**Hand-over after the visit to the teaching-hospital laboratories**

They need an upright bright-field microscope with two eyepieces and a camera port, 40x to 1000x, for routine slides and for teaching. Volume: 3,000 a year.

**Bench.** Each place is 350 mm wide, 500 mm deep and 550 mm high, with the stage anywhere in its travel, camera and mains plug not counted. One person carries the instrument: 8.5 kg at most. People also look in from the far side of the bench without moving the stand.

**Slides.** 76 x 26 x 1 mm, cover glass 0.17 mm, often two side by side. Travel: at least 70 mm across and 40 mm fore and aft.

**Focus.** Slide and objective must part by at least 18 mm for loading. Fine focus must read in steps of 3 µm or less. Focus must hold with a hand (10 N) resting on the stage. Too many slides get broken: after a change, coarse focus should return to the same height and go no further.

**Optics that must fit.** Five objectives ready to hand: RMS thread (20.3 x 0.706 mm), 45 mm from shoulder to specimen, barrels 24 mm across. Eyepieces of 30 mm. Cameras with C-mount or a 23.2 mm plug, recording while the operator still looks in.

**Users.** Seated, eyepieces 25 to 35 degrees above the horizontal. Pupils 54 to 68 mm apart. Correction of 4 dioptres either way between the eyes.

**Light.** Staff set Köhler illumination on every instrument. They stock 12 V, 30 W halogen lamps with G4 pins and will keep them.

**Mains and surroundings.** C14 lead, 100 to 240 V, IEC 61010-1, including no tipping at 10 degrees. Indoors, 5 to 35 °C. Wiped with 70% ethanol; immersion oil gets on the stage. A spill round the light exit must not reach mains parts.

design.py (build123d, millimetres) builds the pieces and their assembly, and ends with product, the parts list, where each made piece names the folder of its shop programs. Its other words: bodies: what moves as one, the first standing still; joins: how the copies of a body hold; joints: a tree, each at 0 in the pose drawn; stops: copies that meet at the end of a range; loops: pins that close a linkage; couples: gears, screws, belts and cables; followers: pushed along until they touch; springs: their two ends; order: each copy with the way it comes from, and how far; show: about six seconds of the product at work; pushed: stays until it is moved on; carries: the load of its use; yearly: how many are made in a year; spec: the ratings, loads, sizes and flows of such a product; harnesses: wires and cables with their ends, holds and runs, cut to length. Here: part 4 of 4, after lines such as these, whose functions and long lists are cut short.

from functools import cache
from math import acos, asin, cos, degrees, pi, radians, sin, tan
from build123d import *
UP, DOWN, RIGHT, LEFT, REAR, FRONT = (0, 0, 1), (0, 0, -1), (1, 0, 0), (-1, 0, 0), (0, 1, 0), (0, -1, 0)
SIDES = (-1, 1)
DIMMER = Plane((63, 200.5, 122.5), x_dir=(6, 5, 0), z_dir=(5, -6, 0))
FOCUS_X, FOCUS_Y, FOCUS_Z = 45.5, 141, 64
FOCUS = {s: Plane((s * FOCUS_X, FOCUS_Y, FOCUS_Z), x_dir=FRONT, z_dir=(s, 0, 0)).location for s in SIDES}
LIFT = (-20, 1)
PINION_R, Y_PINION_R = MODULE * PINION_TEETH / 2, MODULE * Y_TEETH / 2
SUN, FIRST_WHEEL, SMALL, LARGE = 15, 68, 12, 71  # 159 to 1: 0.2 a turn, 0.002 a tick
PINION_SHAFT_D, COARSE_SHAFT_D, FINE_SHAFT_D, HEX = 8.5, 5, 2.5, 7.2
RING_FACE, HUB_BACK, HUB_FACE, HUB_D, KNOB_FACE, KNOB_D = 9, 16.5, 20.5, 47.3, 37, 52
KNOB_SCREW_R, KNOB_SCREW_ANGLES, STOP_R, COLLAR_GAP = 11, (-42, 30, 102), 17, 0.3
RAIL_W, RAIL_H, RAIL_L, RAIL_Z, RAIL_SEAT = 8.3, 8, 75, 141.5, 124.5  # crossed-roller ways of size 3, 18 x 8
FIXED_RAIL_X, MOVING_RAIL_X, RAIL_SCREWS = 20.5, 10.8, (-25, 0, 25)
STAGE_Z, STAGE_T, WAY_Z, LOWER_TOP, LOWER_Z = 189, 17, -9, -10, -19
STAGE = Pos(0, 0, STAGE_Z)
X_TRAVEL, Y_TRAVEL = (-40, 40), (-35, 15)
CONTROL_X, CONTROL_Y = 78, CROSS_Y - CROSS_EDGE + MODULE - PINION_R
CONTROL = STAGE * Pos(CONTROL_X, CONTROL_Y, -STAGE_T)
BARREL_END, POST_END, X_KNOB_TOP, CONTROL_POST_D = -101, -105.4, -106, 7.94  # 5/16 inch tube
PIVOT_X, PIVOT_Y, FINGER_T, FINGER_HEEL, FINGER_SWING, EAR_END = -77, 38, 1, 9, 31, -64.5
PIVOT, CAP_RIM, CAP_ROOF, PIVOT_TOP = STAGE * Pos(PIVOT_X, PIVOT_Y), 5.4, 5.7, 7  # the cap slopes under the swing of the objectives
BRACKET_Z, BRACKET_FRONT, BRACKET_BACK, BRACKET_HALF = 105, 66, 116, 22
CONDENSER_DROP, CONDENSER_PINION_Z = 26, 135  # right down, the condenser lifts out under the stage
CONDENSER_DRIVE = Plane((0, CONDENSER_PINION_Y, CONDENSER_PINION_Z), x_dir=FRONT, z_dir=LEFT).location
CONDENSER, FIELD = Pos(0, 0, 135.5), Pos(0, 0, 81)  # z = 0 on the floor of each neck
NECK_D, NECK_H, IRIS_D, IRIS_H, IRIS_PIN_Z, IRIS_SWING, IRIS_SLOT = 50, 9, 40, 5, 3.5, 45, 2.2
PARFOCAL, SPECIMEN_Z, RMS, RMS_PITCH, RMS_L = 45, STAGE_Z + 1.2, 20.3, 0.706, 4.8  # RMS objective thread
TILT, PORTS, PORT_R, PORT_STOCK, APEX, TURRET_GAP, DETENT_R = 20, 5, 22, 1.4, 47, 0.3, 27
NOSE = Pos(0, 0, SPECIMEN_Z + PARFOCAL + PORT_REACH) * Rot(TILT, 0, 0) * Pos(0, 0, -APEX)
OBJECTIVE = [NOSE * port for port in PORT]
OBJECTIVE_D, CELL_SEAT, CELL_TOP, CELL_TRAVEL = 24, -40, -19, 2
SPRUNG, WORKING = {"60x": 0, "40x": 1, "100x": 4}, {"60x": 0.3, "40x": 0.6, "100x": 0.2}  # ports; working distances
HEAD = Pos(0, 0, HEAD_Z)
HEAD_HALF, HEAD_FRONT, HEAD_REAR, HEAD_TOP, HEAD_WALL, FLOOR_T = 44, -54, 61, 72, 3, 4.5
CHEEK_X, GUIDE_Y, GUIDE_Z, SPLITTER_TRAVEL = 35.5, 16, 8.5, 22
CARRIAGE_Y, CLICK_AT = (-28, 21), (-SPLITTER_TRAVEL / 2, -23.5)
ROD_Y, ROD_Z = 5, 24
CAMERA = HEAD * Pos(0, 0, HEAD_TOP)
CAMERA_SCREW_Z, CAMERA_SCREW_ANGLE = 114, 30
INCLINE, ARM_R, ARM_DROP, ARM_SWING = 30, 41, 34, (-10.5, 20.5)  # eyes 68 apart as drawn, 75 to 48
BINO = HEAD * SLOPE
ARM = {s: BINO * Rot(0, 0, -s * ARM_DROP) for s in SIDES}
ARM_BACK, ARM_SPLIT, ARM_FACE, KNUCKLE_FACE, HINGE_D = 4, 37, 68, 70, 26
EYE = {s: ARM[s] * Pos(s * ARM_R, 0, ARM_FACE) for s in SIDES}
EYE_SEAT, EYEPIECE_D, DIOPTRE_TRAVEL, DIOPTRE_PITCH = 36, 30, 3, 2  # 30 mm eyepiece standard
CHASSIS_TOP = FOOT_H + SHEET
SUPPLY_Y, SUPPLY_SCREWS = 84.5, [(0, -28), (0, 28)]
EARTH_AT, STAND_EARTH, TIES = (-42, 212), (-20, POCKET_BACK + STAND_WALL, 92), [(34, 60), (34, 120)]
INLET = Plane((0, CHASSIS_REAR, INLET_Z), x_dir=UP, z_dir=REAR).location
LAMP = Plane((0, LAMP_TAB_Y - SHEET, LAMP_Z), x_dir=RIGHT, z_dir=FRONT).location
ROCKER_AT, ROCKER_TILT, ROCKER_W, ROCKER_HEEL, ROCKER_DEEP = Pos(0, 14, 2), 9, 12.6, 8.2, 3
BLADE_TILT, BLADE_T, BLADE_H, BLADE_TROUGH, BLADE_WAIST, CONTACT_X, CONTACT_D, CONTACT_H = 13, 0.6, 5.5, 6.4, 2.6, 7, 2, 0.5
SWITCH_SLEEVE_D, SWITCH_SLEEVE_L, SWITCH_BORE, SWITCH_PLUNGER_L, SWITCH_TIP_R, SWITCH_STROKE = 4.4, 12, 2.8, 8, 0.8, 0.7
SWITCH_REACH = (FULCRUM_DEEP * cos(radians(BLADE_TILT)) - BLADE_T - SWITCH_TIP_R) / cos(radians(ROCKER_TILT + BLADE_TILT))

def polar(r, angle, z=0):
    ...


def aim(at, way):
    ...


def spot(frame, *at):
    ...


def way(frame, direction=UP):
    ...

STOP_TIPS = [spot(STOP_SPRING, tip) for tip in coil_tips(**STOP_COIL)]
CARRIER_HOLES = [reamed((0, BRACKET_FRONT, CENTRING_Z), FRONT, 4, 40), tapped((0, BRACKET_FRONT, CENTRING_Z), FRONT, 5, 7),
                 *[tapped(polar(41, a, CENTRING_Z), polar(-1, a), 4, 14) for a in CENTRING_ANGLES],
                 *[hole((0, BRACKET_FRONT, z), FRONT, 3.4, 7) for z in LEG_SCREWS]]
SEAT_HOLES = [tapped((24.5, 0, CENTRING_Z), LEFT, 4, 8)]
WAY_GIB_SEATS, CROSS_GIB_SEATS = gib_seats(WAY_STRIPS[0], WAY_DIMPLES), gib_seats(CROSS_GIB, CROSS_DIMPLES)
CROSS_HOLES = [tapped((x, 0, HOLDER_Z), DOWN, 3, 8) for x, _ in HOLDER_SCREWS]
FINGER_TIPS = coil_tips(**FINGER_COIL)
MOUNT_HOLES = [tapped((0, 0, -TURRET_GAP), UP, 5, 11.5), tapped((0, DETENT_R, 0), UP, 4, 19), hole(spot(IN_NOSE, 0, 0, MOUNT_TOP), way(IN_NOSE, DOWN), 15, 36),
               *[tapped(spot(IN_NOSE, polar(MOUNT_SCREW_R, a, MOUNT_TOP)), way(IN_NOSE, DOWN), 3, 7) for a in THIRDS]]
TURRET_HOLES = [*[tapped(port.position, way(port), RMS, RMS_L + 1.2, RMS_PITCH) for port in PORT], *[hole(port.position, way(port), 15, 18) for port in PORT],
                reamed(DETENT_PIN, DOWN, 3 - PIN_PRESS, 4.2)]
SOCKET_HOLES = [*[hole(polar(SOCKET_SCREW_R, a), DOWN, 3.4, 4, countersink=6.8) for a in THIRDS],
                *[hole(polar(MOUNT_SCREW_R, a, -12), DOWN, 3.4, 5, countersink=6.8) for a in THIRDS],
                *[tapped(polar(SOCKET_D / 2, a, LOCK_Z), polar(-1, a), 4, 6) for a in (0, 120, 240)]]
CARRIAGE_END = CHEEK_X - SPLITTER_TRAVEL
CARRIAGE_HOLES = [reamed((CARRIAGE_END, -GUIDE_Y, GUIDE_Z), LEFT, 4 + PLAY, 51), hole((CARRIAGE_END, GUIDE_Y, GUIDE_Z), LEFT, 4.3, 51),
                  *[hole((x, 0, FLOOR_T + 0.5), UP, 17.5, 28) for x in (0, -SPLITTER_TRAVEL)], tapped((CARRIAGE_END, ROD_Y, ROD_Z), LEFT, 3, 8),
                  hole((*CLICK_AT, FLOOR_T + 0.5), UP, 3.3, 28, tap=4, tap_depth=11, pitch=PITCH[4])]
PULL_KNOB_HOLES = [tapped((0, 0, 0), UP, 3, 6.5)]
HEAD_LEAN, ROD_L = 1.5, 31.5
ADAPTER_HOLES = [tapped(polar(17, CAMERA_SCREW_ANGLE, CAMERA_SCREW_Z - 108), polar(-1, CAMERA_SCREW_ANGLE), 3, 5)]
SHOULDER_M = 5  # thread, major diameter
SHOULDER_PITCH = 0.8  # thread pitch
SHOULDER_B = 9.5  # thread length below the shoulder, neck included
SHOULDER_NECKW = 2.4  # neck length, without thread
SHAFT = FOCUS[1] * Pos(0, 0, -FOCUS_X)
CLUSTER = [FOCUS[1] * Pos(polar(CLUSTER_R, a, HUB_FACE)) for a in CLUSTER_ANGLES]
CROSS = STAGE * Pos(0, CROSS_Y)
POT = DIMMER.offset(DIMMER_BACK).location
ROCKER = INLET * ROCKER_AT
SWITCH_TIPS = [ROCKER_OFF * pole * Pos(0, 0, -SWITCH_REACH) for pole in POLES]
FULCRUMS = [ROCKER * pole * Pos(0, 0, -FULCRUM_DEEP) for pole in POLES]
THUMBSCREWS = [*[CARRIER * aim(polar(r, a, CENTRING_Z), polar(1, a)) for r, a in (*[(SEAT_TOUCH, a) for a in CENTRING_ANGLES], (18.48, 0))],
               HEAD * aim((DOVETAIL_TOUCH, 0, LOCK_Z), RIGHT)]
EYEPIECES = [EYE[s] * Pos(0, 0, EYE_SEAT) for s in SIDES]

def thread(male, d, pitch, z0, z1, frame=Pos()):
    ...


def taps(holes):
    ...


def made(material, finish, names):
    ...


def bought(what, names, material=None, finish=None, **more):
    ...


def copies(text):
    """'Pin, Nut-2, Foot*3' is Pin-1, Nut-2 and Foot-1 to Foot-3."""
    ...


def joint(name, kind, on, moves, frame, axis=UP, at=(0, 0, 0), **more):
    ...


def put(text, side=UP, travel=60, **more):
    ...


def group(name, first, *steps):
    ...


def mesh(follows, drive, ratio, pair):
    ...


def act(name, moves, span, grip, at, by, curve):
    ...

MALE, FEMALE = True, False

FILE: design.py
THREADS = {
    "Focus sleeve": [thread(MALE, 20, 1, 4.6, RING_FACE - 0.4)],
    **dict.fromkeys(("Tension ring", "Stop collar"), [thread(FEMALE, 20, 1, 3 + COLLAR_GAP, RING_FACE)]),
    **dict.fromkeys(("Condenser base", "Field housing"), [thread(FEMALE, 44, 0.5, 5.4, NECK_H)]),
    **dict.fromkeys(("Condenser top", "Field cell"), [thread(MALE, 44, 0.5, IRIS_H + 0.1, 8.2)]),
    "Thumbscrew stem": [thread(MALE, 4, 0.7, 1.5, 19)], "Condenser carrier": taps(CARRIER_HOLES), "Centring ring": taps(SEAT_HOLES),
    "Upper plate": [thread(FEMALE, 13, 0.75, 0, 7, Pos(CONTROL_X, CONTROL_Y, -STAGE_T))], "Control bush": [thread(MALE, 13, 0.75, 1.2, 6)],
    "Cross slide": taps(CROSS_HOLES), "Holder screw": [thread(MALE, 3, 0.5, -7, -1)],
    "Nose mount": taps(MOUNT_HOLES), "Turret": taps(TURRET_HOLES),
    **dict.fromkeys(("Barrel 4x", "Barrel 10x", *[f"Objective {power}" for power in SPRUNG]), [thread(MALE, RMS, RMS_PITCH, 1.1, RMS_L)]),
    "Head socket": taps(SOCKET_HOLES), "Dovetail": [thread(MALE, 30, 1, 1.2, FLOOR_T)], "Head floor": [thread(FEMALE, 30, 1, 0, FLOOR_T)],
    "Prism carriage": taps(CARRIAGE_HOLES), "Pull rod": [thread(MALE, 3, 0.5, -5, -1), thread(MALE, 3, 0.5, ROD_L + 1, ROD_L + 5)], "Pull knob": taps(PULL_KNOB_HOLES),
    "Head shell": [thread(FEMALE, 30, 1, HEAD_TOP - 5, HEAD_TOP)], "Camera foot": [thread(MALE, 30, 1, -5, -1.5), thread(FEMALE, 25, 0.75, 23, 33)],
    "Lock collar": [thread(FEMALE, 25, 0.75, 0, 8)], "Camera tube": [thread(MALE, 25, 0.75, 25, 43)],
    "Camera adapter": [thread(MALE, 25.4, 0.794, 15.2, 18), *taps(ADAPTER_HOLES)], "Adapter screw": [thread(MALE, 3, 0.5, 0, 8)],
    "Hinge tube": [thread(MALE, HINGE_D, 0.75, -8, -HEAD_WALL), thread(FEMALE, 22, 0.5, 65, KNUCKLE_FACE + 1.6)],
    "Hinge nut": [thread(FEMALE, HINGE_D, 0.75, 0, 4)], "Hinge cap": [thread(MALE, 22, 0.5, -4, 0.6)],
    "Dioptre tube": [thread(MALE, 36, DIOPTRE_PITCH, 10 + DIOPTRE_TRAVEL, 21)],
    "Dioptre ring": [thread(FEMALE, 36, DIOPTRE_PITCH, 6, 23)],
    "Fixed rail": [thread(FEMALE, 4, 0.7, 0, RAIL_H, aim((0, RAIL_H / 2, z), FRONT)) for z in RAIL_SCREWS],
    "Power supply": [thread(FEMALE, 3, 0.5, 0, 3.5, Pos(x, y)) for x, y in SUPPLY_SCREWS],
    "Iris rotor": [thread(FEMALE, 2, 0.4, 0.2, 3.7, aim((0, IRIS_D / 2, IRIS_PIN_Z), FRONT))],
    "Potentiometer": [thread(MALE, 7, 0.75, 1, 7)], "Panel nut": [thread(FEMALE, 7, 0.75, 0, 2)], "Turret screw": [thread(MALE, SHOULDER_M, SHOULDER_PITCH, -SHOULDER_NECKW, -SHOULDER_B)],
    "Ball plunger": [thread(MALE, 4, 0.7, -9, 0)]}
KNURLS = {"Lock collar": [(1, 13.5)], "Holder screw": [(3.5, 6.5)], "Pull knob": [(1, 10.5)], "Adapter screw": [(13, 22.5)], "Thumbscrew stem": [(32, 42)],
          "Fine shaft": [(s * (FOCUS_X + 39), s * (FOCUS_X + 46)) for s in SIDES], "X axle": [(X_KNOB_TOP - 11, X_KNOB_TOP - 1)],
          "Coarse shaft": [(-FOCUS_X - 25, -FOCUS_X - 16), (FOCUS_X + HUB_BACK, FOCUS_X + HUB_FACE - 0.5)], "Control post": [(2, 10)],
          "Y barrel": [(POST_END + 19, POST_END + 30)], "Condenser pinion": [(39, 47.5)], "Finger pivot": [(0.5, 1), (CAP_ROOF + 0.4, PIVOT_TOP - 0.1)]}

GLASS, SPRING = ("glass", "clear"), ("spring steel", "bright steel")
MAINS_UNIT = "IEC appliance inlet with switch and fuse, C14, 10 A, snap-in, 1.5 mm, prewired, fuse T1A, plunger springs 1.7 to 2.3 N, rocker 3 N"
PIECES = {
    **made("aluminium A380", "#eeeef2 paint", "Stand, Head shell"),
    **made("aluminium A380", "black paint", "Upper plate, Lower plate, Condenser carrier, Head floor, Left arm, Right arm"),
    **made("ABS V0", "#232a52 plastic", "Rear cover, Shroud"),
    **made("ABS", "black plastic", "Coarse knob, Fine knob, Condenser knob, Dimmer knob, X knob, Y knob, Thumbscrew grip, Aperture ring"),
    **made("PA6-GF30", "black plastic", "Tension ring, Stop collar, Field ring"),
    **made("acetal (POM)", "white plastic", "First cluster"),
    **made("rubber EPDM", "black rubber", "Eyecup"), **made("rubber NBR", "black rubber", "Turret grip"),
    **made("aluminium 6063-T6", "black anodised", "Stage bracket, Prism carriage, Vernier"),
    **made("aluminium 6061-T6", "black anodised", "Centring ring, Condenser base, Condenser top, Field housing, Field cell, Iris sleeve, Nose mount, Head socket, "
           "Camera foot, Lock collar, Camera tube, Camera adapter, Hinge nut, Hinge cap, Eye tube, Dioptre ring, Eyepiece barrel"),
    **made("aluminium 6061-T6", "aluminium", "Slide holder, Finger cap, Rack post"),
    **made("aluminium 5052-H32", "black anodised", "Left cover, Right cover, Field stop"), **made("aluminium 5052-H32", "aluminium", "Rod plate"),
    **made("brass C360", "brass", "Focus sleeve, Coarse shaft, Output wheel, Second wheel, Sun pinion, Gear carrier, Stop hub, Stop ring, Focus rack, Control post, X pinion, Dovetail, "
           "Plunger pin"),
    **made("brass C360", "#1c1c1e paint", "Condenser rack, Condenser gib, Way strip, Cross gib, Cross slide, Y rack, Y pinion, Y barrel, Control bush, Hinge tube, Dioptre tube"),
    **made("brass C360", "chrome", "Turret, Barrel 4x, Barrel 10x, Holder screw, Pull rod, Pull knob"),
    **made("steel C45", "chrome", "Thumbscrew stem, Adapter screw"), **made("steel C45", "bright steel", "Second pinion"),
    **made("stainless steel 303", "stainless steel", "Focus pinion, Fine shaft, Condenser pinion, X axle, Finger pivot"), **made("stainless steel 420", "stainless steel", "Detent ring"),
    **made("stainless spring steel 301", "stainless steel", "Finger, Plunger spring, Fine spring, Friction plate, Hinge washer"), **made(*SPRING, "Finger spring, Stop spring"),
    **made("galvanised steel DX51D", "zinc steel", "Bottom plate, Lamp hatch, Drip guard"), **made("FR4", "green plastic", "Dimmer board"),
    **bought("ISO7045 M2.5x6", "Arm screw"), **bought("ISO7045 M2.5x8", "Lamp socket screw, Vernier screw, Tube screw"), **bought("ISO7045 M2.5x20", "Knob screw"),
    **bought("ISO7045 M3x4", "Supply screw"), **bought("ISO7045 M3x5", "Hatch screw, Guard screw"), **bought("ISO7045 M3x6", "Plate screw, Board screw"),
    **bought("ISO7045 M3x8", "Cover screw, Foot screw, Field screw, Y rack screw"), **bought("ISO7045 M4x8", "Condenser stop screw"), **bought("ISO7045 M4x16", "Earth stud"),
    **bought("ISO4762 M2x10", "Iris screw"), **bought("ISO4762 M3x10", "Moving rail screw, Carrier screw"), **bought("ISO4762 M3x30", "Rack screw"),
    **bought("ISO4762 M4x12", "Fixed rail screw, Stage screw"), **bought("ISO10642 M3x8", "Sleeve screw, Floor screw"), **bought("ISO10642 M3x10", "Socket screw"),
    **bought("ISO4026 M3x4", "Dioptre stop screw"), **bought("ISO4026 M4x8", "Dovetail set screw"), **bought("ISO7045 M4x6", "Earth screw"),
    **bought("ISO4026 M2x3", "Iris set screw"), **bought("ISO4026 M3x6", "Preload screw, Way gib screw, Cross gib screw"), **bought("ISO4026 M3x8", "Stage stop screw"),
    **bought("ISO4026 M3x12", "Condenser gib screw"), **bought("ISO4026 M5x5", "Plunger screw"),
    **bought("ISO4032 M4", "Earth nut"), **bought("ISO4032 M2.5", "Lamp socket nut"), **bought("CLINCH M3", "Hatch nut, Guard nut"),
    **bought("toothed lock washer M4, DIN 6797 A, 4.3 x 8", "Earth washer", *SPRING),
    **bought("ISO2338 3x5", "Stage stop pin, Detent ring pin"), **bought("ISO2338 3x6", "Ring pin, Hinge pin"), **bought("ISO2338 3x8", "Hub pin, Arm stop pin"), **bought("ISO2338 4x80", "Guide rod"),
    **bought("STANDOFF M3x6", "Standoff"), **bought("DIN6799 7", "E clip"), **bought("BEARING 686", "Bearing inner ring, Bearing outer ring"),
    **bought("shoulder screw 6 x 16, M5, ISO 7379, 12.9", "Turret screw", "alloy steel 12.9", "blackened steel"),
    **bought("shaft circlip DIN 471 16 x 1, groove 15.2 x 1.1", "Circlip", *SPRING, flexible=True),
    **bought("wave spring washer for bearing 6204, light, 46.6 x 39.2 x 0.5, 50 N", "Focus wave washer", *SPRING, flexible=True),
    **bought("wave spring washer for bearing 6201, heavy, 31.6 x 26.4 x 0.5, 80 N", "Hinge wave washer", *SPRING, flexible=True),
    **bought("wave spring washer 8 x 14 x 0.15, for 8 mm shaft, 25 N", "Drag wave washer", *SPRING, flexible=True),
    **bought("disc spring DIN 2093 C, 12.5 x 6.2 x 0.35, 151 N", "Turret spring", *SPRING, flexible=True),  # four in series: 60 to 120 N over the stack's tolerance
    **bought("wave spring washer 5 x 8 x 0.1, for 5 mm shaft, 15 N", "X wave washer", *SPRING, flexible=True),
    **bought("crossed roller slide way, 3 mm rollers, 18 x 8, 75 long, 30 stroke", "Fixed rail, Moving rail", "hardened steel", "blackened steel"),
    **bought("ball plunger M4 x 9, slot, steel, 4 to 9 N", "Ball plunger, Detent ball", "mild steel", "blackened steel"),
    **bought("iris diaphragm 40 x 5, 12 leaves, opening 1.5 to 28", "Iris, Iris rotor", "steel", "blackened steel"),
    **bought("rubber foot 15 x 8, screw hole M3, 5 kg", "Foot", "rubber", "black rubber"),
    **bought("rubber foot 15 x 8, screw hole M3, 5 kg", "Foot washer", "zinc steel", "zinc steel"),
    **bought("enclosed power supply 100-240 V to 15 V 45 W, 3 A, 85 x 58 x 33", "Power supply", "aluminium", "aluminium", grams=130),
    **bought(MAINS_UNIT, "Mains inlet, Mains rocker, Switch plunger", "pa6", "black plastic"),
    **bought(MAINS_UNIT, "Switch spring", *SPRING), **bought(MAINS_UNIT, "Contact blade", "brass", "silver"),
    **bought("ceramic lamp socket G4 with leads", "Lamp socket", "steatite", "white plastic", grams=4),
    **bought("halogen bulb G4 12 V 30 W", "Halogen lamp", *GLASS, grams=1),
    **bought("rotary potentiometer 16 mm, 10k linear, D shaft 20, M7", "Potentiometer, Potentiometer shaft", "zinc steel", "zinc steel", grams=4),
    **bought("panel nut M7 x 0.75", "Panel nut", "brass", "nickel"),
    **bought("aspheric condenser lens 30 mm, f 26 mm", "Condenser lens", *GLASS),
    **bought("aspheric condenser lens 30 mm, f 26 mm, flat face frosted", "Collector lens", *GLASS),
    **bought("condenser front lens 12 mm, aperture 1.25", "Condenser front lens", *GLASS),
    **bought("singlet lens 40 mm, plano-convex, f 130 mm", "Field lens", *GLASS), **bought("singlet lens 22 mm, plano-concave, f -400 mm", "Camera lens", *GLASS),
    **bought("achromatic doublet lens 12.5 mm, f 45 mm", "Doublet 4x", *GLASS), **bought("achromatic doublet lens 12.5 mm, f 35 mm", "Doublet 10x", *GLASS),
    **bought("achromatic doublet lens 10 mm, f 25 mm", "Doublet", *GLASS),
    **{f"{part} {power}": {"bought": f"microscope objective {power} / {aperture}, plan achromat, infinity f 180, RMS, parfocal 45, sprung", "material": material, "finish": finish}
       for power, aperture in zip(SPRUNG, ("0.80", "0.65", "1.25 oil")) for part, material, finish in (("Objective", "brass", "chrome"), ("Nose", "brass", "chrome"), ("Front lens", *GLASS))},
    **bought("achromatic tube lens 25 mm, f 180 mm", "Tube lens", *GLASS),
    **bought("achromatic doublet lens 22 mm, f 40 mm", "Eye lens", *GLASS), **bought("achromatic doublet lens 25 mm, f 50 mm", "Eyepiece lens", *GLASS),
    **bought("inclining prism 20 mm, 60 degree deviation", "Inclining prism", *GLASS), **bought("inclining prism 20 mm with 20/80 beam splitter", "Camera prism", *GLASS),
    **bought("beam splitter prism 16 x 36, 50/50", "Splitter prism", *GLASS), **bought("right-angle prism 16 x 36", "Hub prism", *GLASS),
    **bought("right-angle prism 16 x 21", "Folding prism", *GLASS), **bought("glass path compensator prism 16 x 16 x 16", "Compensator", *GLASS)}

BODIES = {
    "frame": "Stand", "rocker": "Mains rocker, Switch spring*2", "dimmer": "Potentiometer shaft, Dimmer knob",
    **{f"{name.lower()} {k}": f"{name}-{k}" for name in ("Switch plunger", "Contact blade") for k in (1, 2)},
    "coarse knobs": "Coarse shaft, Gear carrier, Stop hub, Hub pin, Coarse knob*2, Knob screw*6",
    "fine knobs": "Fine shaft, Sun pinion, Fine knob*2, Fine spring*2", "first cluster": "First cluster", "second cluster": "Second pinion, Second wheel",
    "tension ring": "Tension ring", "stop collar": "Stop collar", "stop ring": "Stop ring, Ring pin, Stop spring", "output wheel": "Output wheel", "focus pinion": "Focus pinion",
    "bracket": "Stage bracket, Moving rail*2, Moving rail screw*6, Focus rack, Rack post*2, Rack screw*2, Condenser stop screw, Drag wave washer-1, "
               "Condenser gib, Condenser gib screw*4, Lower plate, Stage screw*4, Y rack, Y rack screw*2, Vernier, Vernier screw",
    "condenser knob": "Condenser pinion, Condenser knob, E clip-1",
    "condenser": "Condenser carrier, Condenser rack, Carrier screw*2, Centring ring, Plunger pin, Plunger spring, Plunger screw, Thumbscrew stem*2, Thumbscrew grip*2",
    "condenser clamp": "Thumbscrew stem-3, Thumbscrew grip-3",
    "condenser body": "Condenser base, Condenser top, Condenser lens, Condenser front lens, Iris-1, Iris set screw-1",
    "aperture ring": "Aperture ring, Iris sleeve, Iris rotor-1, Iris screw-1", "field ring": "Field ring, Iris rotor-2, Iris screw-2",
    "stage": "Upper plate, Stage stop pin, Stage stop screw, Way strip*2, Way gib screw*4, Cross gib, Cross gib screw*4, "
             "Control bush, Control post, Drag wave washer-2, E clip-2, X wave washer",
    "y knob": "Y barrel, Y pinion, Y knob", "x knob": "X axle, X pinion, X knob",
    "cross slide": "Cross slide, Slide holder, Holder screw*2, Finger spring", "finger": "Finger, Finger pivot, Finger cap",
    "turret": "Turret, Detent ring, Detent ring pin, Turret grip, Bearing outer ring*2, Barrel 4x, Doublet 4x, Barrel 10x, Doublet 10x, Doublet, "
              "Objective 60x, Objective 40x, Objective 100x",
    "detent": "Detent ball-1", "splitter detent": "Detent ball-2",
    **{f"nose {power}": f"Nose {power}, Front lens {power}" for power in SPRUNG},
    "head lock": "Thumbscrew stem-4, Thumbscrew grip-4",
    "head": "Head floor, Dovetail, Tube lens, Floor screw*4, Guide rod*2, Head shell, Rod plate, Camera foot, Camera lens, "
            "Hinge tube, Hinge nut, Hinge pin, Arm stop pin*2, Hinge washer, Hinge wave washer, Hinge cap",
    "camera tube": "Camera tube, Camera adapter, Adapter screw", "lock collar": "Lock collar",  # the adapter lifts off when its screw is eased
    "splitter": "Prism carriage, Ball plunger-2, Inclining prism, Camera prism, Pull rod, Pull knob",
    "left arm": "Left arm, Left cover, Arm screw*2, Splitter prism, Folding prism-1, Compensator, Dioptre tube, Tube screw*3",
    "right arm": "Right arm, Right cover, Arm screw-3, Arm screw-4, Hub prism, Folding prism-2, Eye tube, Tube screw-4, Tube screw-5, Tube screw-6",
    "dioptre ring": "Dioptre ring, Dioptre stop screw",
    **{f"eyepiece {k}": f"Eyepiece barrel-{k}, Eyecup-{k}, Eye lens-{k}, Eyepiece lens-{k}, Field stop-{k}" for k in (1, 2)}}

JOINS = {  # the last copy of each holds the others
    "press": ["Standoff*4, Hatch nut*2, Bottom plate", "Dimmer knob, Potentiometer shaft", "Gear carrier, Stop hub, Coarse shaft", "Sun pinion, Fine knob*2, Fine shaft",
              "Second wheel, Second pinion", "Ring pin, Stop ring", "Guard nut*2, Drip guard",
              "Halogen lamp, Lamp socket",  # spring contacts grip its pins, and it pulls out by hand
              "Hub pin, Stop hub", "Condenser knob, Condenser pinion", *[f"Thumbscrew grip-{k}, Thumbscrew stem-{k}" for k in (1, 2, 3, 4)],
              "Stage stop pin, Upper plate", "Control post, Control bush", "Y pinion, Y knob, Y barrel", "X pinion, X knob, X axle", "Finger, Finger cap, Finger pivot",
              "Bearing outer ring*2, Detent ring pin, Turret", "Guide rod*2, Head floor", "Arm stop pin*2, Hinge pin, Head shell",
              "Turret grip, Turret", *[f"Eyecup-{k}, Eyepiece barrel-{k}" for k in (1, 2)]],  # rubber, stretched on by hand
    "snap": ["Mains inlet, Bottom plate", "Circlip, Focus sleeve-1", "E clip-1, Condenser pinion", "E clip-2, Control post"],
    "glue": ["Condenser lens, Condenser front lens, Condenser top", "Field lens, Field cell", "Shroud, Nose mount",
             "Iris sleeve, Iris rotor-1", "Way strip-2, Upper plate", "Detent ring, Turret",
             "Collector lens, Field housing",  # in silicone, for the lamp's heat
             "Iris screw-1, Aperture ring", "Iris screw-2, Field ring", "Control bush, Upper plate",  # this line and the next three are thread lock
             "Ball plunger-1, Nose mount", "Ball plunger-2, Prism carriage", "Plunger screw, Condenser carrier", "Dovetail set screw*2, Head socket", "Hinge cap, Hinge tube",
             "Dioptre stop screw, Dioptre ring", "Dovetail, Head floor", "Hinge nut, Hinge tube", "Turret screw, Nose mount", "Preload screw*3, Stand",
             "Way gib screw*4, Cross gib screw*4, Stage stop screw, Upper plate", "Condenser gib screw*4, Stage bracket",
             "Camera lens, Camera foot", "Compensator, Folding prism-1",
             "Doublet 4x, Barrel 4x", "Doublet 10x, Doublet, Barrel 10x", "Folding prism-1, Left arm", "Folding prism-2, Right arm",
             "Tube lens, Dovetail", "Inclining prism, Camera prism, Prism carriage", "Rod plate, Head shell", "Left arm, Folding prism-1, Splitter prism",
             "Right arm, Folding prism-2, Hub prism", *[f"Eye lens-{k}, Eyepiece lens-{k}, Field stop-{k}, Eyepiece barrel-{k}" for k in (1, 2)]]}

PER_DEGREE, Y_PER_DEGREE = radians(PINION_R), radians(Y_PINION_R)
LIFT_TURN, X_TURN, Y_TURN = [v / PER_DEGREE for v in LIFT], [v / PER_DEGREE for v in X_TRAVEL], [v / Y_PER_DEGREE for v in Y_TRAVEL]
COARSE_TURN = [LIFT_TURN[0], 0]  # up to the stop as it is set
CONDENSER_TURN, IRIS_TURN, COLLAR_TURN = [-CONDENSER_DROP / PER_DEGREE, 0], [-IRIS_SWING, IRIS_SWING], -COLLAR_GAP * 360
CAMERA_TURN, CAMERA_OFF = 360 * 3.5 / 0.75, 360 * 18 / 0.75  # 3.5 of focus either way; turned further, it comes off
DIOPTRE_TURN = [s * 360 * DIOPTRE_TRAVEL / DIOPTRE_PITCH for s in SIDES]
SWITCH_TURN, BLADE_TURN = [0, 2 * ROCKER_TILT], [0, 2 * BLADE_TILT]
JOINTS = [
    joint("switch", "hinge", "frame", "rocker", ROCKER, REAR, range=SWITCH_TURN, holds_by=copies("Switch plunger, Contact blade")),
    *[joint(f"switch plunger {k}", "slide", "rocker", f"switch plunger {k}", place, at=(0, 0, 5), range=[0, SWITCH_STROKE]) for k, place in enumerate(SWITCH_TIPS, 1)],
    *[joint(f"contact blade {k}", "hinge", "frame", f"contact blade {k}", place, FRONT, range=BLADE_TURN) for k, place in enumerate(FULCRUMS, 1)],
    joint("dimmer", "hinge", "frame", "dimmer", POT, DOWN, range=[0, 300], holds_by=copies("Potentiometer shaft, Potentiometer")),
    joint("coarse", "hinge", "frame", "coarse knobs", SHAFT, DOWN, range=COARSE_TURN, holds_by=copies("Focus wave washer, Gear carrier")),
    joint("fine", "hinge", "coarse knobs", "fine knobs", SHAFT, holds_by=copies("Fine spring-2, Coarse knob-2")),
    joint("stop ring", "hinge", "frame", "stop ring", FOCUS[-1], at=(0, 0, RING_FACE + 1), range=LIFT_TURN, after={"stop collar": COLLAR_TURN, "coarse": LIFT_TURN[0]},
          holds_by=copies("Stop collar, Stop ring")),
    *[joint(name, "screw", "frame", name, FOCUS[s], at=(0, 0, 7), pitch=1, range=[COLLAR_TURN, 0]) for s, name in zip(SIDES, ("stop collar", "tension ring"))],
    joint("first cluster", "hinge", "coarse knobs", "first cluster", CLUSTER[0]),
    joint("second cluster", "hinge", "coarse knobs", "second cluster", CLUSTER[1]),
    joint("output wheel", "hinge", "coarse knobs", "output wheel", FOCUS[1], at=(0, 0, 15)),

    joint("focus pinion", "hinge", "frame", "focus pinion", SHAFT, DOWN),
    joint("lift", "slide", "frame", "bracket", Pos(0, RAIL_SEAT - 4, RAIL_Z), range=LIFT),
    joint("condenser knob", "hinge", "bracket", "condenser knob", CONDENSER_DRIVE, range=CONDENSER_TURN, holds_by=copies("Condenser pinion, Stage bracket")),
    joint("condenser", "slide", "bracket", "condenser", Pos(0, BRACKET_FRONT + 3, 140), range=[-CONDENSER_DROP, 0]),
    joint("condenser clamp", "screw", "condenser", "condenser clamp", THUMBSCREWS[2], at=(0, 0, 3.5), pitch=0.7, range=[0, 2520], comes_out=True),
    joint("condenser out", "slide", "condenser", "condenser body", CONDENSER, at=(0, 0, -6), range=[0, 6], comes_out=True,
          after={"condenser knob": CONDENSER_TURN[0], "condenser clamp": 360}, holds_by=copies("Thumbscrew stem-3, Condenser base")),
    joint("aperture", "hinge", "condenser body", "aperture ring", CONDENSER, range=IRIS_TURN, holds_by=copies("Iris rotor-1, Iris-1")),
    joint("field iris", "hinge", "frame", "field ring", FIELD, range=IRIS_TURN, holds_by=copies("Iris rotor-2, Iris-2")),
    joint("stage y", "slide", "bracket", "stage", STAGE, REAR, (0, 0, WAY_Z), range=Y_TRAVEL),
    joint("y knob", "hinge", "stage", "y knob", CONTROL, at=(0, 0, -50), range=Y_TURN, holds_by=copies("Drag wave washer-2, Y barrel")),
    joint("x knob", "hinge", "stage", "x knob", CONTROL, DOWN, (0, 0, -50), range=X_TURN, holds_by=copies("X wave washer, X knob")),
    joint("stage x", "slide", "stage", "cross slide", CROSS, RIGHT, (0, 0, -3), range=X_TRAVEL),
    joint("finger", "hinge", "cross slide", "finger", PIVOT, DOWN, (0, 0, 2.5), range=[0, FINGER_SWING]),
    joint("turret", "hinge", "frame", "turret", NOSE, at=(0, 0, -6), holds_by=copies("Detent ball, Detent ring")),
    joint("detent", "slide", "frame", "detent", NOSE, at=(0, DETENT_R, 0), range=[0, 0.78]),
    *[joint(f"nose {power}", "slide", "turret", f"nose {power}", OBJECTIVE[k], at=(0, 0, -27), range=[0, CELL_TRAVEL]) for power, k in SPRUNG.items()],
    joint("head lock", "screw", "frame", "head lock", THUMBSCREWS[3], at=(0, 0, 5), pitch=0.7, range=[0, 3600], comes_out=True),
    joint("swivel", "hinge", "frame", "head", HEAD, after={"head lock": 20}, holds_by=copies("Thumbscrew stem-4, Dovetail")),
    joint("splitter", "slide", "head", "splitter", HEAD, RIGHT, (0, 0, GUIDE_Z), range=[0, SPLITTER_TRAVEL], holds_by=copies("Detent ball-2, Head floor")),
    joint("splitter detent", "slide", "splitter", "splitter detent", HEAD, at=(*CLICK_AT, FLOOR_T + TURRET_GAP), range=[0, 0.78]),
    joint("camera focus", "screw", "head", "camera tube", CAMERA, at=(0, 0, 29), pitch=0.75, range=[-CAMERA_TURN, CAMERA_OFF], after={"lock collar": CAMERA_TURN},
          holds_by=copies("Lock collar, Camera foot"), comes_out=True),
    joint("lock collar", "screw", "camera tube", "lock collar", CAMERA, at=(0, 0, 37), pitch=0.75, range=[0, CAMERA_TURN]),
    *[joint(name, "hinge", "head", name, BINO, (0, 0, -s), (0, 0, ARM_SPLIT + s * 16), range=ARM_SWING, holds_by=copies(pair))
      for s, name, pair in zip(SIDES, ("left arm", "right arm"), ("Hinge washer, Left arm", "Hinge wave washer, Right arm"))],
    joint("dioptre", "screw", "left arm", "dioptre ring", EYE[-1], at=(0, 0, 17), pitch=DIOPTRE_PITCH, range=DIOPTRE_TURN),
    *[joint(f"eyepiece {k}", "slide", on, f"eyepiece {k}", EYEPIECES[k - 1], range=[0, 25], loose=True) for k, on in ((1, "dioptre ring"), (2, "right arm"))]]
STOPS = [("lift", LIFT[:1], "Rack post-1, Stand"), ("lift", LIFT[1:], "Rack post-2, Stand"),
         ("coarse", [0], "Hub pin, Ring pin"),
         ("switch", SWITCH_TURN, "Mains rocker, Mains inlet"), *[(f"contact blade {k}", BLADE_TURN, f"Contact blade-{k}, Mains inlet") for k in (1, 2)],
         ("condenser", [-CONDENSER_DROP], "Condenser rack, Condenser stop screw"), ("condenser", [0], "Condenser rack, Lower plate"),
         ("aperture", IRIS_TURN, "Iris screw-1, Condenser base"), ("field iris", IRIS_TURN, "Iris screw-2, Field housing"),
         ("stage y", Y_TRAVEL, "Stage stop screw, Lower plate"), ("stage x", X_TRAVEL, "Cross slide, Stage stop pin"), ("finger", [0, FINGER_SWING], "Finger, Slide holder"),
         *[(f"nose {power}", [0, CELL_TRAVEL], f"Nose {power}, Objective {power}") for power in SPRUNG],
         ("splitter", [0, SPLITTER_TRAVEL], "Prism carriage, Head floor"), ("left arm", ARM_SWING, "Left cover, Arm stop pin-1"), ("right arm", ARM_SWING, "Right cover, Arm stop pin-2"),
         ("dioptre", DIOPTRE_TURN[:1], "Dioptre ring, Dioptre tube"), ("dioptre", DIOPTRE_TURN[1:], "Dioptre stop screw, Dioptre tube")]

OUT, IN, ABOVE, BELOW = way(BINO), way(BINO, DOWN), way(NOSE), way(NOSE, DOWN)
ORDER = [
    *[group(f"thumbscrew {k}", f"Thumbscrew stem-{k}", put(f"Thumbscrew grip-{k}", way(place))) for k, place in enumerate(THUMBSCREWS, 1)],
    {"put": ["Stand-1"]},
    put("Focus sleeve-1", LEFT), put("Sleeve screw*2", LEFT), put("Focus pinion", RIGHT, 170), put("Focus sleeve-2", RIGHT), put("Sleeve screw-3, Sleeve screw-4", RIGHT),
    put("Tension ring", RIGHT), put("Friction plate", RIGHT), put("Focus wave washer", RIGHT), put("Output wheel", RIGHT),
    group("reducer", "Gear carrier", put("Coarse shaft", LEFT), put("Second pinion", LEFT), put("Second wheel", RIGHT), put("First cluster", RIGHT)), put("@reducer", RIGHT, 180),
    put("Stop collar", LEFT), group("stop", "Stop ring", put("Ring pin", LEFT)), put("@stop", LEFT), put("Circlip", LEFT), put("Stop spring", LEFT),
    group("hub", "Stop hub", put("Hub pin", RIGHT)), put("@hub", LEFT),
    group("fine", "Fine shaft", put("Sun pinion", RIGHT)), put("@fine", RIGHT, 200),
    put("Coarse knob-1", LEFT), put("Knob screw*3", LEFT), put("Coarse knob-2", RIGHT), put("Knob screw-4, Knob screw-5, Knob screw-6", RIGHT),
    put("Fine spring-1", LEFT), put("Fine knob-1", LEFT), put("Fine spring-2", RIGHT), put("Fine knob-2", RIGHT),
    group("field", "Field housing", put("Collector lens"), put("Iris-2, Iris rotor-2"), put("Iris set screw-2", FRONT), put("Field cell"), put("Field lens")),
    put("@field", DOWN, 100), put("Field screw*3", DOWN, 80), put("Field ring", path=[[0, 0, 30], [0, -120, 0]]), put("Iris screw-2", path=[[0, 25, 0], [-80, 0, 0]]),
    group("socket", "Head socket", *[put(f"Dovetail set screw-{k}", polar(1, 120 * k)) for k in (1, 2)]), put("@socket"), put("Socket screw*3"),
    group("turret", "Turret", put("Detent ring pin", ABOVE), put("Detent ring", ABOVE),
          put("Bearing inner ring-1, Bearing outer ring-1", ABOVE), put("Bearing inner ring-2, Bearing outer ring-2", BELOW), put("Turret grip", BELOW)),
    group("nosepiece", "Nose mount", put("Ball plunger, Detent ball", BELOW), put("@turret", BELOW), *[put(f"Turret spring-{k}", BELOW) for k in (1, 2, 3, 4)], put("Turret screw", BELOW)),
    put("@nosepiece", path=[[0, 0, -25], [0, -160, 0]]), put("Socket screw-4, Socket screw-5, Socket screw-6"), put("Shroud", way(NOSE, FRONT)),
    group("objective 3", "Barrel 4x", put("Doublet 4x", way(OBJECTIVE[3]))),
    group("objective 2", "Barrel 10x", put("Doublet", way(OBJECTIVE[2])), put("Doublet 10x", way(OBJECTIVE[2]))),
    *[put(f"@objective {k}", way(OBJECTIVE[k], DOWN)) for k in (2, 3)],
    *[put(f"Objective {power}, Nose {power}, Front lens {power}", way(OBJECTIVE[k], DOWN)) for power, k in SPRUNG.items()],
    group("condenser", "Condenser top", put("Condenser front lens"), put("Condenser lens", DOWN),
          group("iris", "Iris sleeve", put("Iris-1, Iris rotor-1")), put("@iris", DOWN), put("Aperture ring", DOWN), put("Condenser base", DOWN),
          put("Iris screw-1", REAR), put("Iris set screw-1", REAR)),
    group("carrier", "Condenser carrier", put("Centring ring"), *[put(f"@thumbscrew {k}", way(THUMBSCREWS[k - 1])) for k in (1, 2)],
          put("Plunger pin", REAR), put("Plunger spring", REAR), put("Plunger screw", REAR), put("Condenser rack", REAR), put("Carrier screw*2", FRONT),
          put("@condenser"), put("@thumbscrew 3", RIGHT)),
    group("control", "Control bush", put("Control post", DOWN), group("axle", "X axle", put("X pinion")), put("@axle", UP, 140)),
    group("barrel", "Y barrel", put("Y pinion")),
    group("holder", "Slide holder", group("finger", "Finger", put("Finger pivot")), put("@finger", DOWN), put("Finger spring"), put("Finger cap")),
    group("top plate", "Upper plate", put("Cross slide", RIGHT, 170), put("Cross gib", LEFT, 180), put("Cross gib screw*4", REAR), put("Stage stop pin", DOWN),
          put("Way strip-2", FRONT, 170)),
    group("stage", "Stage bracket", put("Fixed rail-1, Moving rail-1", REAR), put("Fixed rail-2, Moving rail-2", REAR), put("Moving rail screw*6", REAR),
          put("Condenser pinion", LEFT), put("Drag wave washer-1", RIGHT), put("E clip-1", REAR, 20), put("Condenser knob", LEFT),
          put("Lower plate"), put("Stage screw*4"), put("@top plate", FRONT, 170), put("Way strip-1", FRONT, 170),
          put("Way gib screw*4", way(WAY_GIB_SEATS[0])), put("Stage stop screw", DOWN, 20), put("@control", DOWN),
          put("@barrel", DOWN, 130), put("Drag wave washer-2", DOWN), put("E clip-2", LEFT, 20), put("Y knob", DOWN), put("X wave washer", DOWN), put("X knob", DOWN),
          group("y rack", "Y rack", put("Vernier"), put("Vernier screw", DOWN)), put("@y rack", DOWN, 25), put("Y rack screw*2", DOWN, 15), put("@holder"), put("Holder screw*2"),
          put("@carrier", DOWN, 90), put("Condenser gib", DOWN, 90), put("Condenser gib screw*4", RIGHT, 20), put("Condenser stop screw", DOWN)),
    put("@stage", path=[[0, 0, -5], [0, -82, 0], [0, 0, 4], [0, -140, 0]]), put("Fixed rail screw*6", REAR, 130), put("Preload screw*3", RIGHT), put("Rack post*2", REAR, 130),
    put("Focus rack", path=[[10, 0, 0], [0, 0, 20], [0, 120, 0]]), put("Rack screw*2", REAR, 140),
    put("Potentiometer, Potentiometer shaft", path=[DIMMER.z_dir * -25, [0, 60, 0]]), put("Panel nut", DIMMER.z_dir, 30), put("Dimmer knob", DIMMER.z_dir, 30),
    group("chassis", "Bottom plate", put("Standoff*4", DOWN), put("Hatch nut*2"),
          put("Lamp socket", FRONT), put("Lamp socket screw*2", FRONT), put("Lamp socket nut*2", REAR), put("Halogen lamp", FRONT),
          put("Power supply"), put("Supply screw*2", DOWN), put("Dimmer board"), put("Board screw*4"), put("Mains inlet, Mains rocker, Switch spring*2, Switch plunger*2, Contact blade*2", REAR),
          group("guard", "Drip guard", put("Guard nut*2")), put("@guard"), put("Guard screw*2", DOWN),
          put("Earth stud", DOWN), put("Earth nut-1"), put("Earth washer-1"), put("Earth nut-2"), put("Earth washer-2"), put("Earth nut-3")),
    put("@chassis", DOWN), put("Plate screw*2", DOWN), put("Foot*4, Foot washer*4", DOWN), put("Foot screw*4", DOWN), put("Lamp hatch", DOWN), put("Hatch screw*2", DOWN),
    group("earth", "Earth screw", put("Earth washer-3", FRONT)), put("@earth", REAR, 130), put("Rear cover", REAR, 110), put("Cover screw*4", REAR),
    group("binocular", "Hinge tube", put("Left arm", OUT, 90), put("Hinge washer", OUT), put("Right arm", OUT, 90), put("Hinge wave washer", OUT), put("Hinge cap", OUT),
          put("Splitter prism", way(ARM[-1], LEFT), 75), put("Hub prism", path=[way(ARM[1], (26, 0, 0)), IN * 35, way(ARM[1], (50, 0, 0))]),
          group("left prism", "Folding prism-1", put("Compensator", OUT)), put("@left prism", IN, 80), put("Folding prism-2", IN, 80),
          put("Left cover, Right cover", IN), put("Arm screw*4", IN), put("Eye tube, Dioptre tube", OUT), put("Tube screw*6", OUT), put("Dioptre ring", OUT),
          put("Dioptre stop screw", way(EYE[-1], FRONT), 8)),
    group("shell", "Head shell", put("Arm stop pin*2, Hinge pin", OUT), put("@binocular", OUT), put("Hinge nut", path=[IN * 15, [0, 0, -70]]), put("Rod plate", RIGHT)),
    group("carriage", "Prism carriage", put("Ball plunger-2, Detent ball-2", DOWN)),
    group("head", "Head floor", put("Dovetail", DOWN), put("Tube lens"), put("@carriage"), put("Guide rod*2", RIGHT, 90), put("Inclining prism, Camera prism"),
          put("@shell"), put("Floor screw*4", DOWN), put("Pull rod", RIGHT), put("Pull knob", RIGHT), put("Camera foot"), put("Camera lens"),
          group("tube", "Camera tube", put("Lock collar", DOWN)), put("@tube"), put("Camera adapter"), put("Adapter screw", polar(1, CAMERA_SCREW_ANGLE))),
    put("@head", path=[[2.5, 0, 0], [0, 0, 30]]), put("@thumbscrew 4", RIGHT),
    *[group(f"eyepiece {k}", f"Eyepiece barrel-{k}", *[put(f"{name}-{k}", IN) for name in ("Eye lens", "Eyepiece lens", "Field stop")], put(f"Eyecup-{k}", OUT)) for k in (1, 2)],
    put("@eyepiece 1", OUT), put("@eyepiece 2", OUT)]

ACTS = [
    act("key press", "switch", SWITCH_TURN, "Mains rocker", spot(ROCKER, 7, 0, 4), [*copies("Switch spring*2"), *[copies(f"Switch plunger-{k}, Contact blade-{k}") for k in (1, 2)]],
        [[0, 3.5], [4, 3.4], [7.7, 3], [10.3, -1.1], [17.5, -1.6], [SWITCH_TURN[1], 3]]),
    act("set the brightness", "dimmer", (0, 300), "Dimmer knob", spot(DIMMER.location, 9, 0, 10), ["the bought potentiometer's grease"], 10),
    act("open the slide finger", "finger", (0, FINGER_SWING), "Finger", spot(PIVOT, -21, -1.3, 0.8), ["Finger spring-1"], [[0, 1], [FINGER_SWING, 2.1]]),
    act("turn the nosepiece one stop", "turret", (0, 360 / PORTS), "Turret grip", spot(NOSE, 0, -37.7, -5), [copies("Detent ball, Detent ring"), "the bought plunger's spring"],
        [[0, 120], [2, 170], [4, 30], [68, 30], [70, -90], [72, 0]]),
    act("coarse focus", "coarse", (COARSE_TURN[0], 0), "Coarse knob-2", spot(FOCUS[1], KNOB_D / 2, 0, 20), ["Focus wave washer-1", copies("Stop hub, Focus sleeve-1"), "grease"], 340),
    act("fine focus", "fine", (0, 360), "Fine knob-2", spot(FOCUS[1], 15.4, 0, 45), [*copies("Fine spring*2"), "grease"], 3),
    act("scan across", "x knob", X_TURN, "X knob", spot(CONTROL, 14, 0, X_KNOB_TOP - 6), [copies("X wave washer, X knob"), "grease"], 15),
    act("scan fore and aft", "y knob", Y_TURN, "Y knob", spot(CONTROL, 15, 0, POST_END + 6), [copies("Drag wave washer-2, Y barrel"), "grease"], 30),
    act("lower the condenser", "condenser knob", CONDENSER_TURN[::-1], "Condenser knob", spot(CONDENSER_DRIVE, 14.5, 0, 43), [copies("Condenser pinion, Stage bracket"), "grease"], 40),
    act("set the aperture", "aperture", IRIS_TURN, "Aperture ring", spot(CONDENSER, 0, -34, 4), ["the bought iris's leaves", "grease"], 30),
    act("set the eye distance", "right arm", ARM_SWING, "Right arm", spot(ARM[1], ARM_R, 19, 45), ["Hinge wave washer-1", copies("Right arm, Hinge washer"), "grease"], 6),
    act("pull the camera prism in", "splitter", (0, SPLITTER_TRAVEL), "Pull knob", spot(HEAD, CARRIAGE_END + 38, ROD_Y, ROD_Z + 3.5),
        [copies("Detent ball-2, Head floor"), "the bought plunger's spring"], [[0, 7], [0.5, 8.5], [1, 2], [21, 2], [21.5, -3], [SPLITTER_TRAVEL, 0]])]


def terminals(first, count):
    """On the supply, from the left: earth, N, L, minus, plus."""
    return {"on": "Power supply-1", "by": "ferrule", "at": [9.5 * (first + (count - 1) / 2 - 2), SUPPLY_Y + 42.5, CHASSIS_TOP + 8], "out": REAR, "row": RIGHT, "pitch": 9.5}


def tabs(x):
    return {"on": "Mains inlet-1", "by": "spade 4.8", "at": spot(INLET, 5, x, -32), "out": FRONT, "row": RIGHT, "pitch": 12}


def plug(ref, **more):
    return {"board": "Dimmer board-1", "ref": ref, **more}


HARNESSES = [
    {"name": "Mains", "after": "Earth nut-1", "ends": {"inlet": tabs(10), "supply": terminals(1, 2)}, "runs": [{"via": ["inlet", 75, "supply"], "cover": "sleeve"}],
     "wires": [["N", "inlet.1", "supply.1", "0.75 mm2 blue", 0.5], ["L", "inlet.2", "supply.2", "0.75 mm2 brown", 0.5]]},
    {"name": "Earth", "after": "Earth nut-1",
     "ends": {"inlet": tabs(-12), "supply": terminals(0, 1), "stud": {"on": "Earth stud-1", "by": "ring M4", "at": [*EARTH_AT, CHASSIS_TOP + 3.2], "out": FRONT, "row": UP}},
     "runs": [["inlet", 70, [-26, 180, 33], "stud"], ["stud", 85, [-37, 165, 15], "supply"]],
     "wires": [["PE", "inlet.1", "stud.1", "0.75 mm2 green-yellow"], ["PE", "stud.1", "supply.1", "0.75 mm2 green-yellow"]]},
    {"name": "Stand earth", "after": "Earth nut-2",
     "ends": {"stud": {"on": "Earth stud-1", "by": "ring M4", "at": [*EARTH_AT, CHASSIS_TOP + 8.1], "out": polar(1, 325), "row": UP},
              "stand": {"on": "Earth screw-1", "by": "ring M4", "at": spot(aim(STAND_EARTH, REAR), 0, 0, 0.9), "out": DOWN, "row": REAR, "after": "@earth"}},
     "runs": [["stud", 140, [-22, 180, 48], "stand"]], "wires": [["PE", "stud.1", "stand.1", "0.75 mm2 green-yellow"]]},
    {"name": "Low voltage", "after": "Earth nut-2", "ends": {"supply": terminals(3, 2), "board": plug("J1", keyed="white housing")},
     "runs": [["supply", 55, [14, 146, 42], "board"]],
     "wires": [["GND", "supply.1", "board.1", "AWG20 black", 2.5], ["+15V", "supply.2", "board.2", "AWG20 red", 2.5]]},
    {"name": "Lamp", "after": "Earth nut-2",
     "ends": {"lamp": {"on": "Lamp socket-1", "by": "lead", "at": LAMP.position, "out": REAR, "row": RIGHT, "pitch": 4}, "board": plug("J2", keyed="red housing", fitted_in_place=True)},
     "holds": {f"tie {k}": {"tie": "Bottom plate-1", "at": [x, y, CHASSIS_TOP + 2.2], "along": REAR} for k, (x, y) in enumerate(TIES, 1)},
     "runs": [["lamp", 65, [15, 33, 27], [28, 39, 18], "tie 1", 62, "tie 2", 80, [30, 158, 42], "board"]],
     "wires": [["GND", "board.1", "lamp.1", "AWG20 silicone white", 2.5], ["LAMP", "board.2", "lamp.2", "AWG20 silicone white", 2.5]]},
    {"name": "Dimmer", "after": "Dimmer knob-1",
     "ends": {"pot": {"on": "Potentiometer-1", "by": "solder", "at": spot(POT, 0, -17.5, -3.55), "out": DOWN, "row": DIMMER.x_dir, "pitch": 5}, "board": plug("J3", after="@chassis")},
     "runs": [{"via": ["pot", 145, [30, 190, 75], [-10, 165, 52], "board"], "cover": "twisted"}],
     "wires": [[net, f"pot.{k}", f"board.{k}", f"AWG26 {colour}", 0.02] for k, (net, colour) in enumerate((("LAMP", "orange"), ("SENSE", "violet"), ("SENSE", "grey")), 1)]}]

product = {
    "name": "Trinocular compound light microscope",
    "yearly": 3000,
    "pieces": {name: {**piece, **({"threads": THREADS[name]} if name in THREADS else {})} for name, piece in PIECES.items()},
    "bodies": {name: copies(text) for name, text in BODIES.items()},
    "joins": [[name, copies(text)[-1], kind] for kind, texts in JOINS.items() for text in texts for name in copies(text)[:-1]],
    "joints": JOINTS,
    "stops": [{"joint": name, "at": at, "between": copies(pair)} for name, ends, pair in STOPS for at in ends],
    "loops": [{"between": ["output wheel", "focus pinion"], "at": spot(FOCUS[1], 0, HEX / 2, 15), "axis": RIGHT}],  # a hexagon, not a pin, keys them
    "couples": [mesh("first cluster", "fine", -SUN / FIRST_WHEEL, "First cluster, Sun pinion"),
                mesh("second cluster", "first cluster", -SMALL / LARGE, "Second wheel, First cluster"),
                mesh("output wheel", "second cluster", -SMALL / LARGE, "Output wheel, Second pinion"),
                mesh("lift", "focus pinion", PER_DEGREE, "Focus rack, Focus pinion"),
                mesh("condenser", "condenser knob", PER_DEGREE, "Condenser rack, Condenser pinion"),
                mesh("stage y", "y knob", Y_PER_DEGREE, "Y rack, Y pinion"),
                mesh("stage x", "x knob", PER_DEGREE, "Cross slide, X pinion")],
    "followers": [{"joint": name, "between": copies(pair), "toward": -1} for name, pair in (("detent", "Detent ball-1, Detent ring"), ("splitter detent", "Detent ball-2, Head floor"))]
    + [{"joint": f"contact blade {k}", "between": copies(f"Contact blade-{k}, Mains rocker"), "pushed": True} for k in (1, 2)]
    + [{"joint": f"switch plunger {k}", "between": copies(f"Switch plunger-{k}, Contact blade-{k}"), "toward": -1} for k in (1, 2)],
    "springs": [{"copy": "Finger spring-1", "from": ["cross slide", spot(PIVOT, FINGER_TIPS[0])], "to": ["finger", spot(PIVOT, FINGER_TIPS[1])]},
                {"copy": "Stop spring-1", "from": ["stop ring", spot(FOCUS[-1], STOP_TIPS[0])], "to": ["coarse knobs", spot(FOCUS[-1], STOP_TIPS[1])]},
                *[{"copy": f"Switch spring-{k}", "from": [f"switch plunger {k}", spot(place, 0, 0, SWITCH_PLUNGER_L)], "to": ["rocker", spot(place, 0, 0, SWITCH_REACH)]}
                  for k, place in enumerate(SWITCH_TIPS, 1)]],
    "harnesses": HARNESSES,
    "order": ORDER,
    "carries": [{"on": ["Upper plate-1"], "newtons": 10}],
    "spec": {"size": [221, 422, 494], "grams": 7500, "volts": 230, "watts": 40, "acts": ACTS,
             "mates": [*[[name, "RMS objective"] for name in copies("Objective 60x, Barrel 4x, Barrel 10x")], ["Turret-1", "RMS nosepiece"], ["Camera adapter-1", "C-mount male"]],
             "wetted": ["Front lens 100x-1"], "meets": ["immersion oil", "ethanol"], "range_c": [5, 35],
             "work": [{"drive": drive, "by": "finger", "out": out, "travel": span[1] - span[0]} for drive, out, span in (
                 ("coarse", "lift", (LIFT[0], 0)), ("x knob", "stage x", X_TRAVEL), ("y knob", "stage y", Y_TRAVEL), ("condenser knob", "condenser", (0, CONDENSER_DROP)))]},
    "show": [{"move": {"switch": SWITCH_TURN[1], "dimmer": 200}, "seconds": 0.6}, {"light": True, "seconds": 0.4}, {"move": {"coarse": -150, "fine": 0}, "seconds": 1},
             {"move": {"turret": 72}, "seconds": 1}, {"move": {"coarse": 0, "fine": 0}, "seconds": 1}, {"move": {"x knob": 300, "y knob": -160}, "seconds": 1.2},
             {"move": {"fine": -360, "coarse": 0, "left arm": 12, "right arm": 12, "splitter": SPLITTER_TRAVEL}, "seconds": 1}],
}
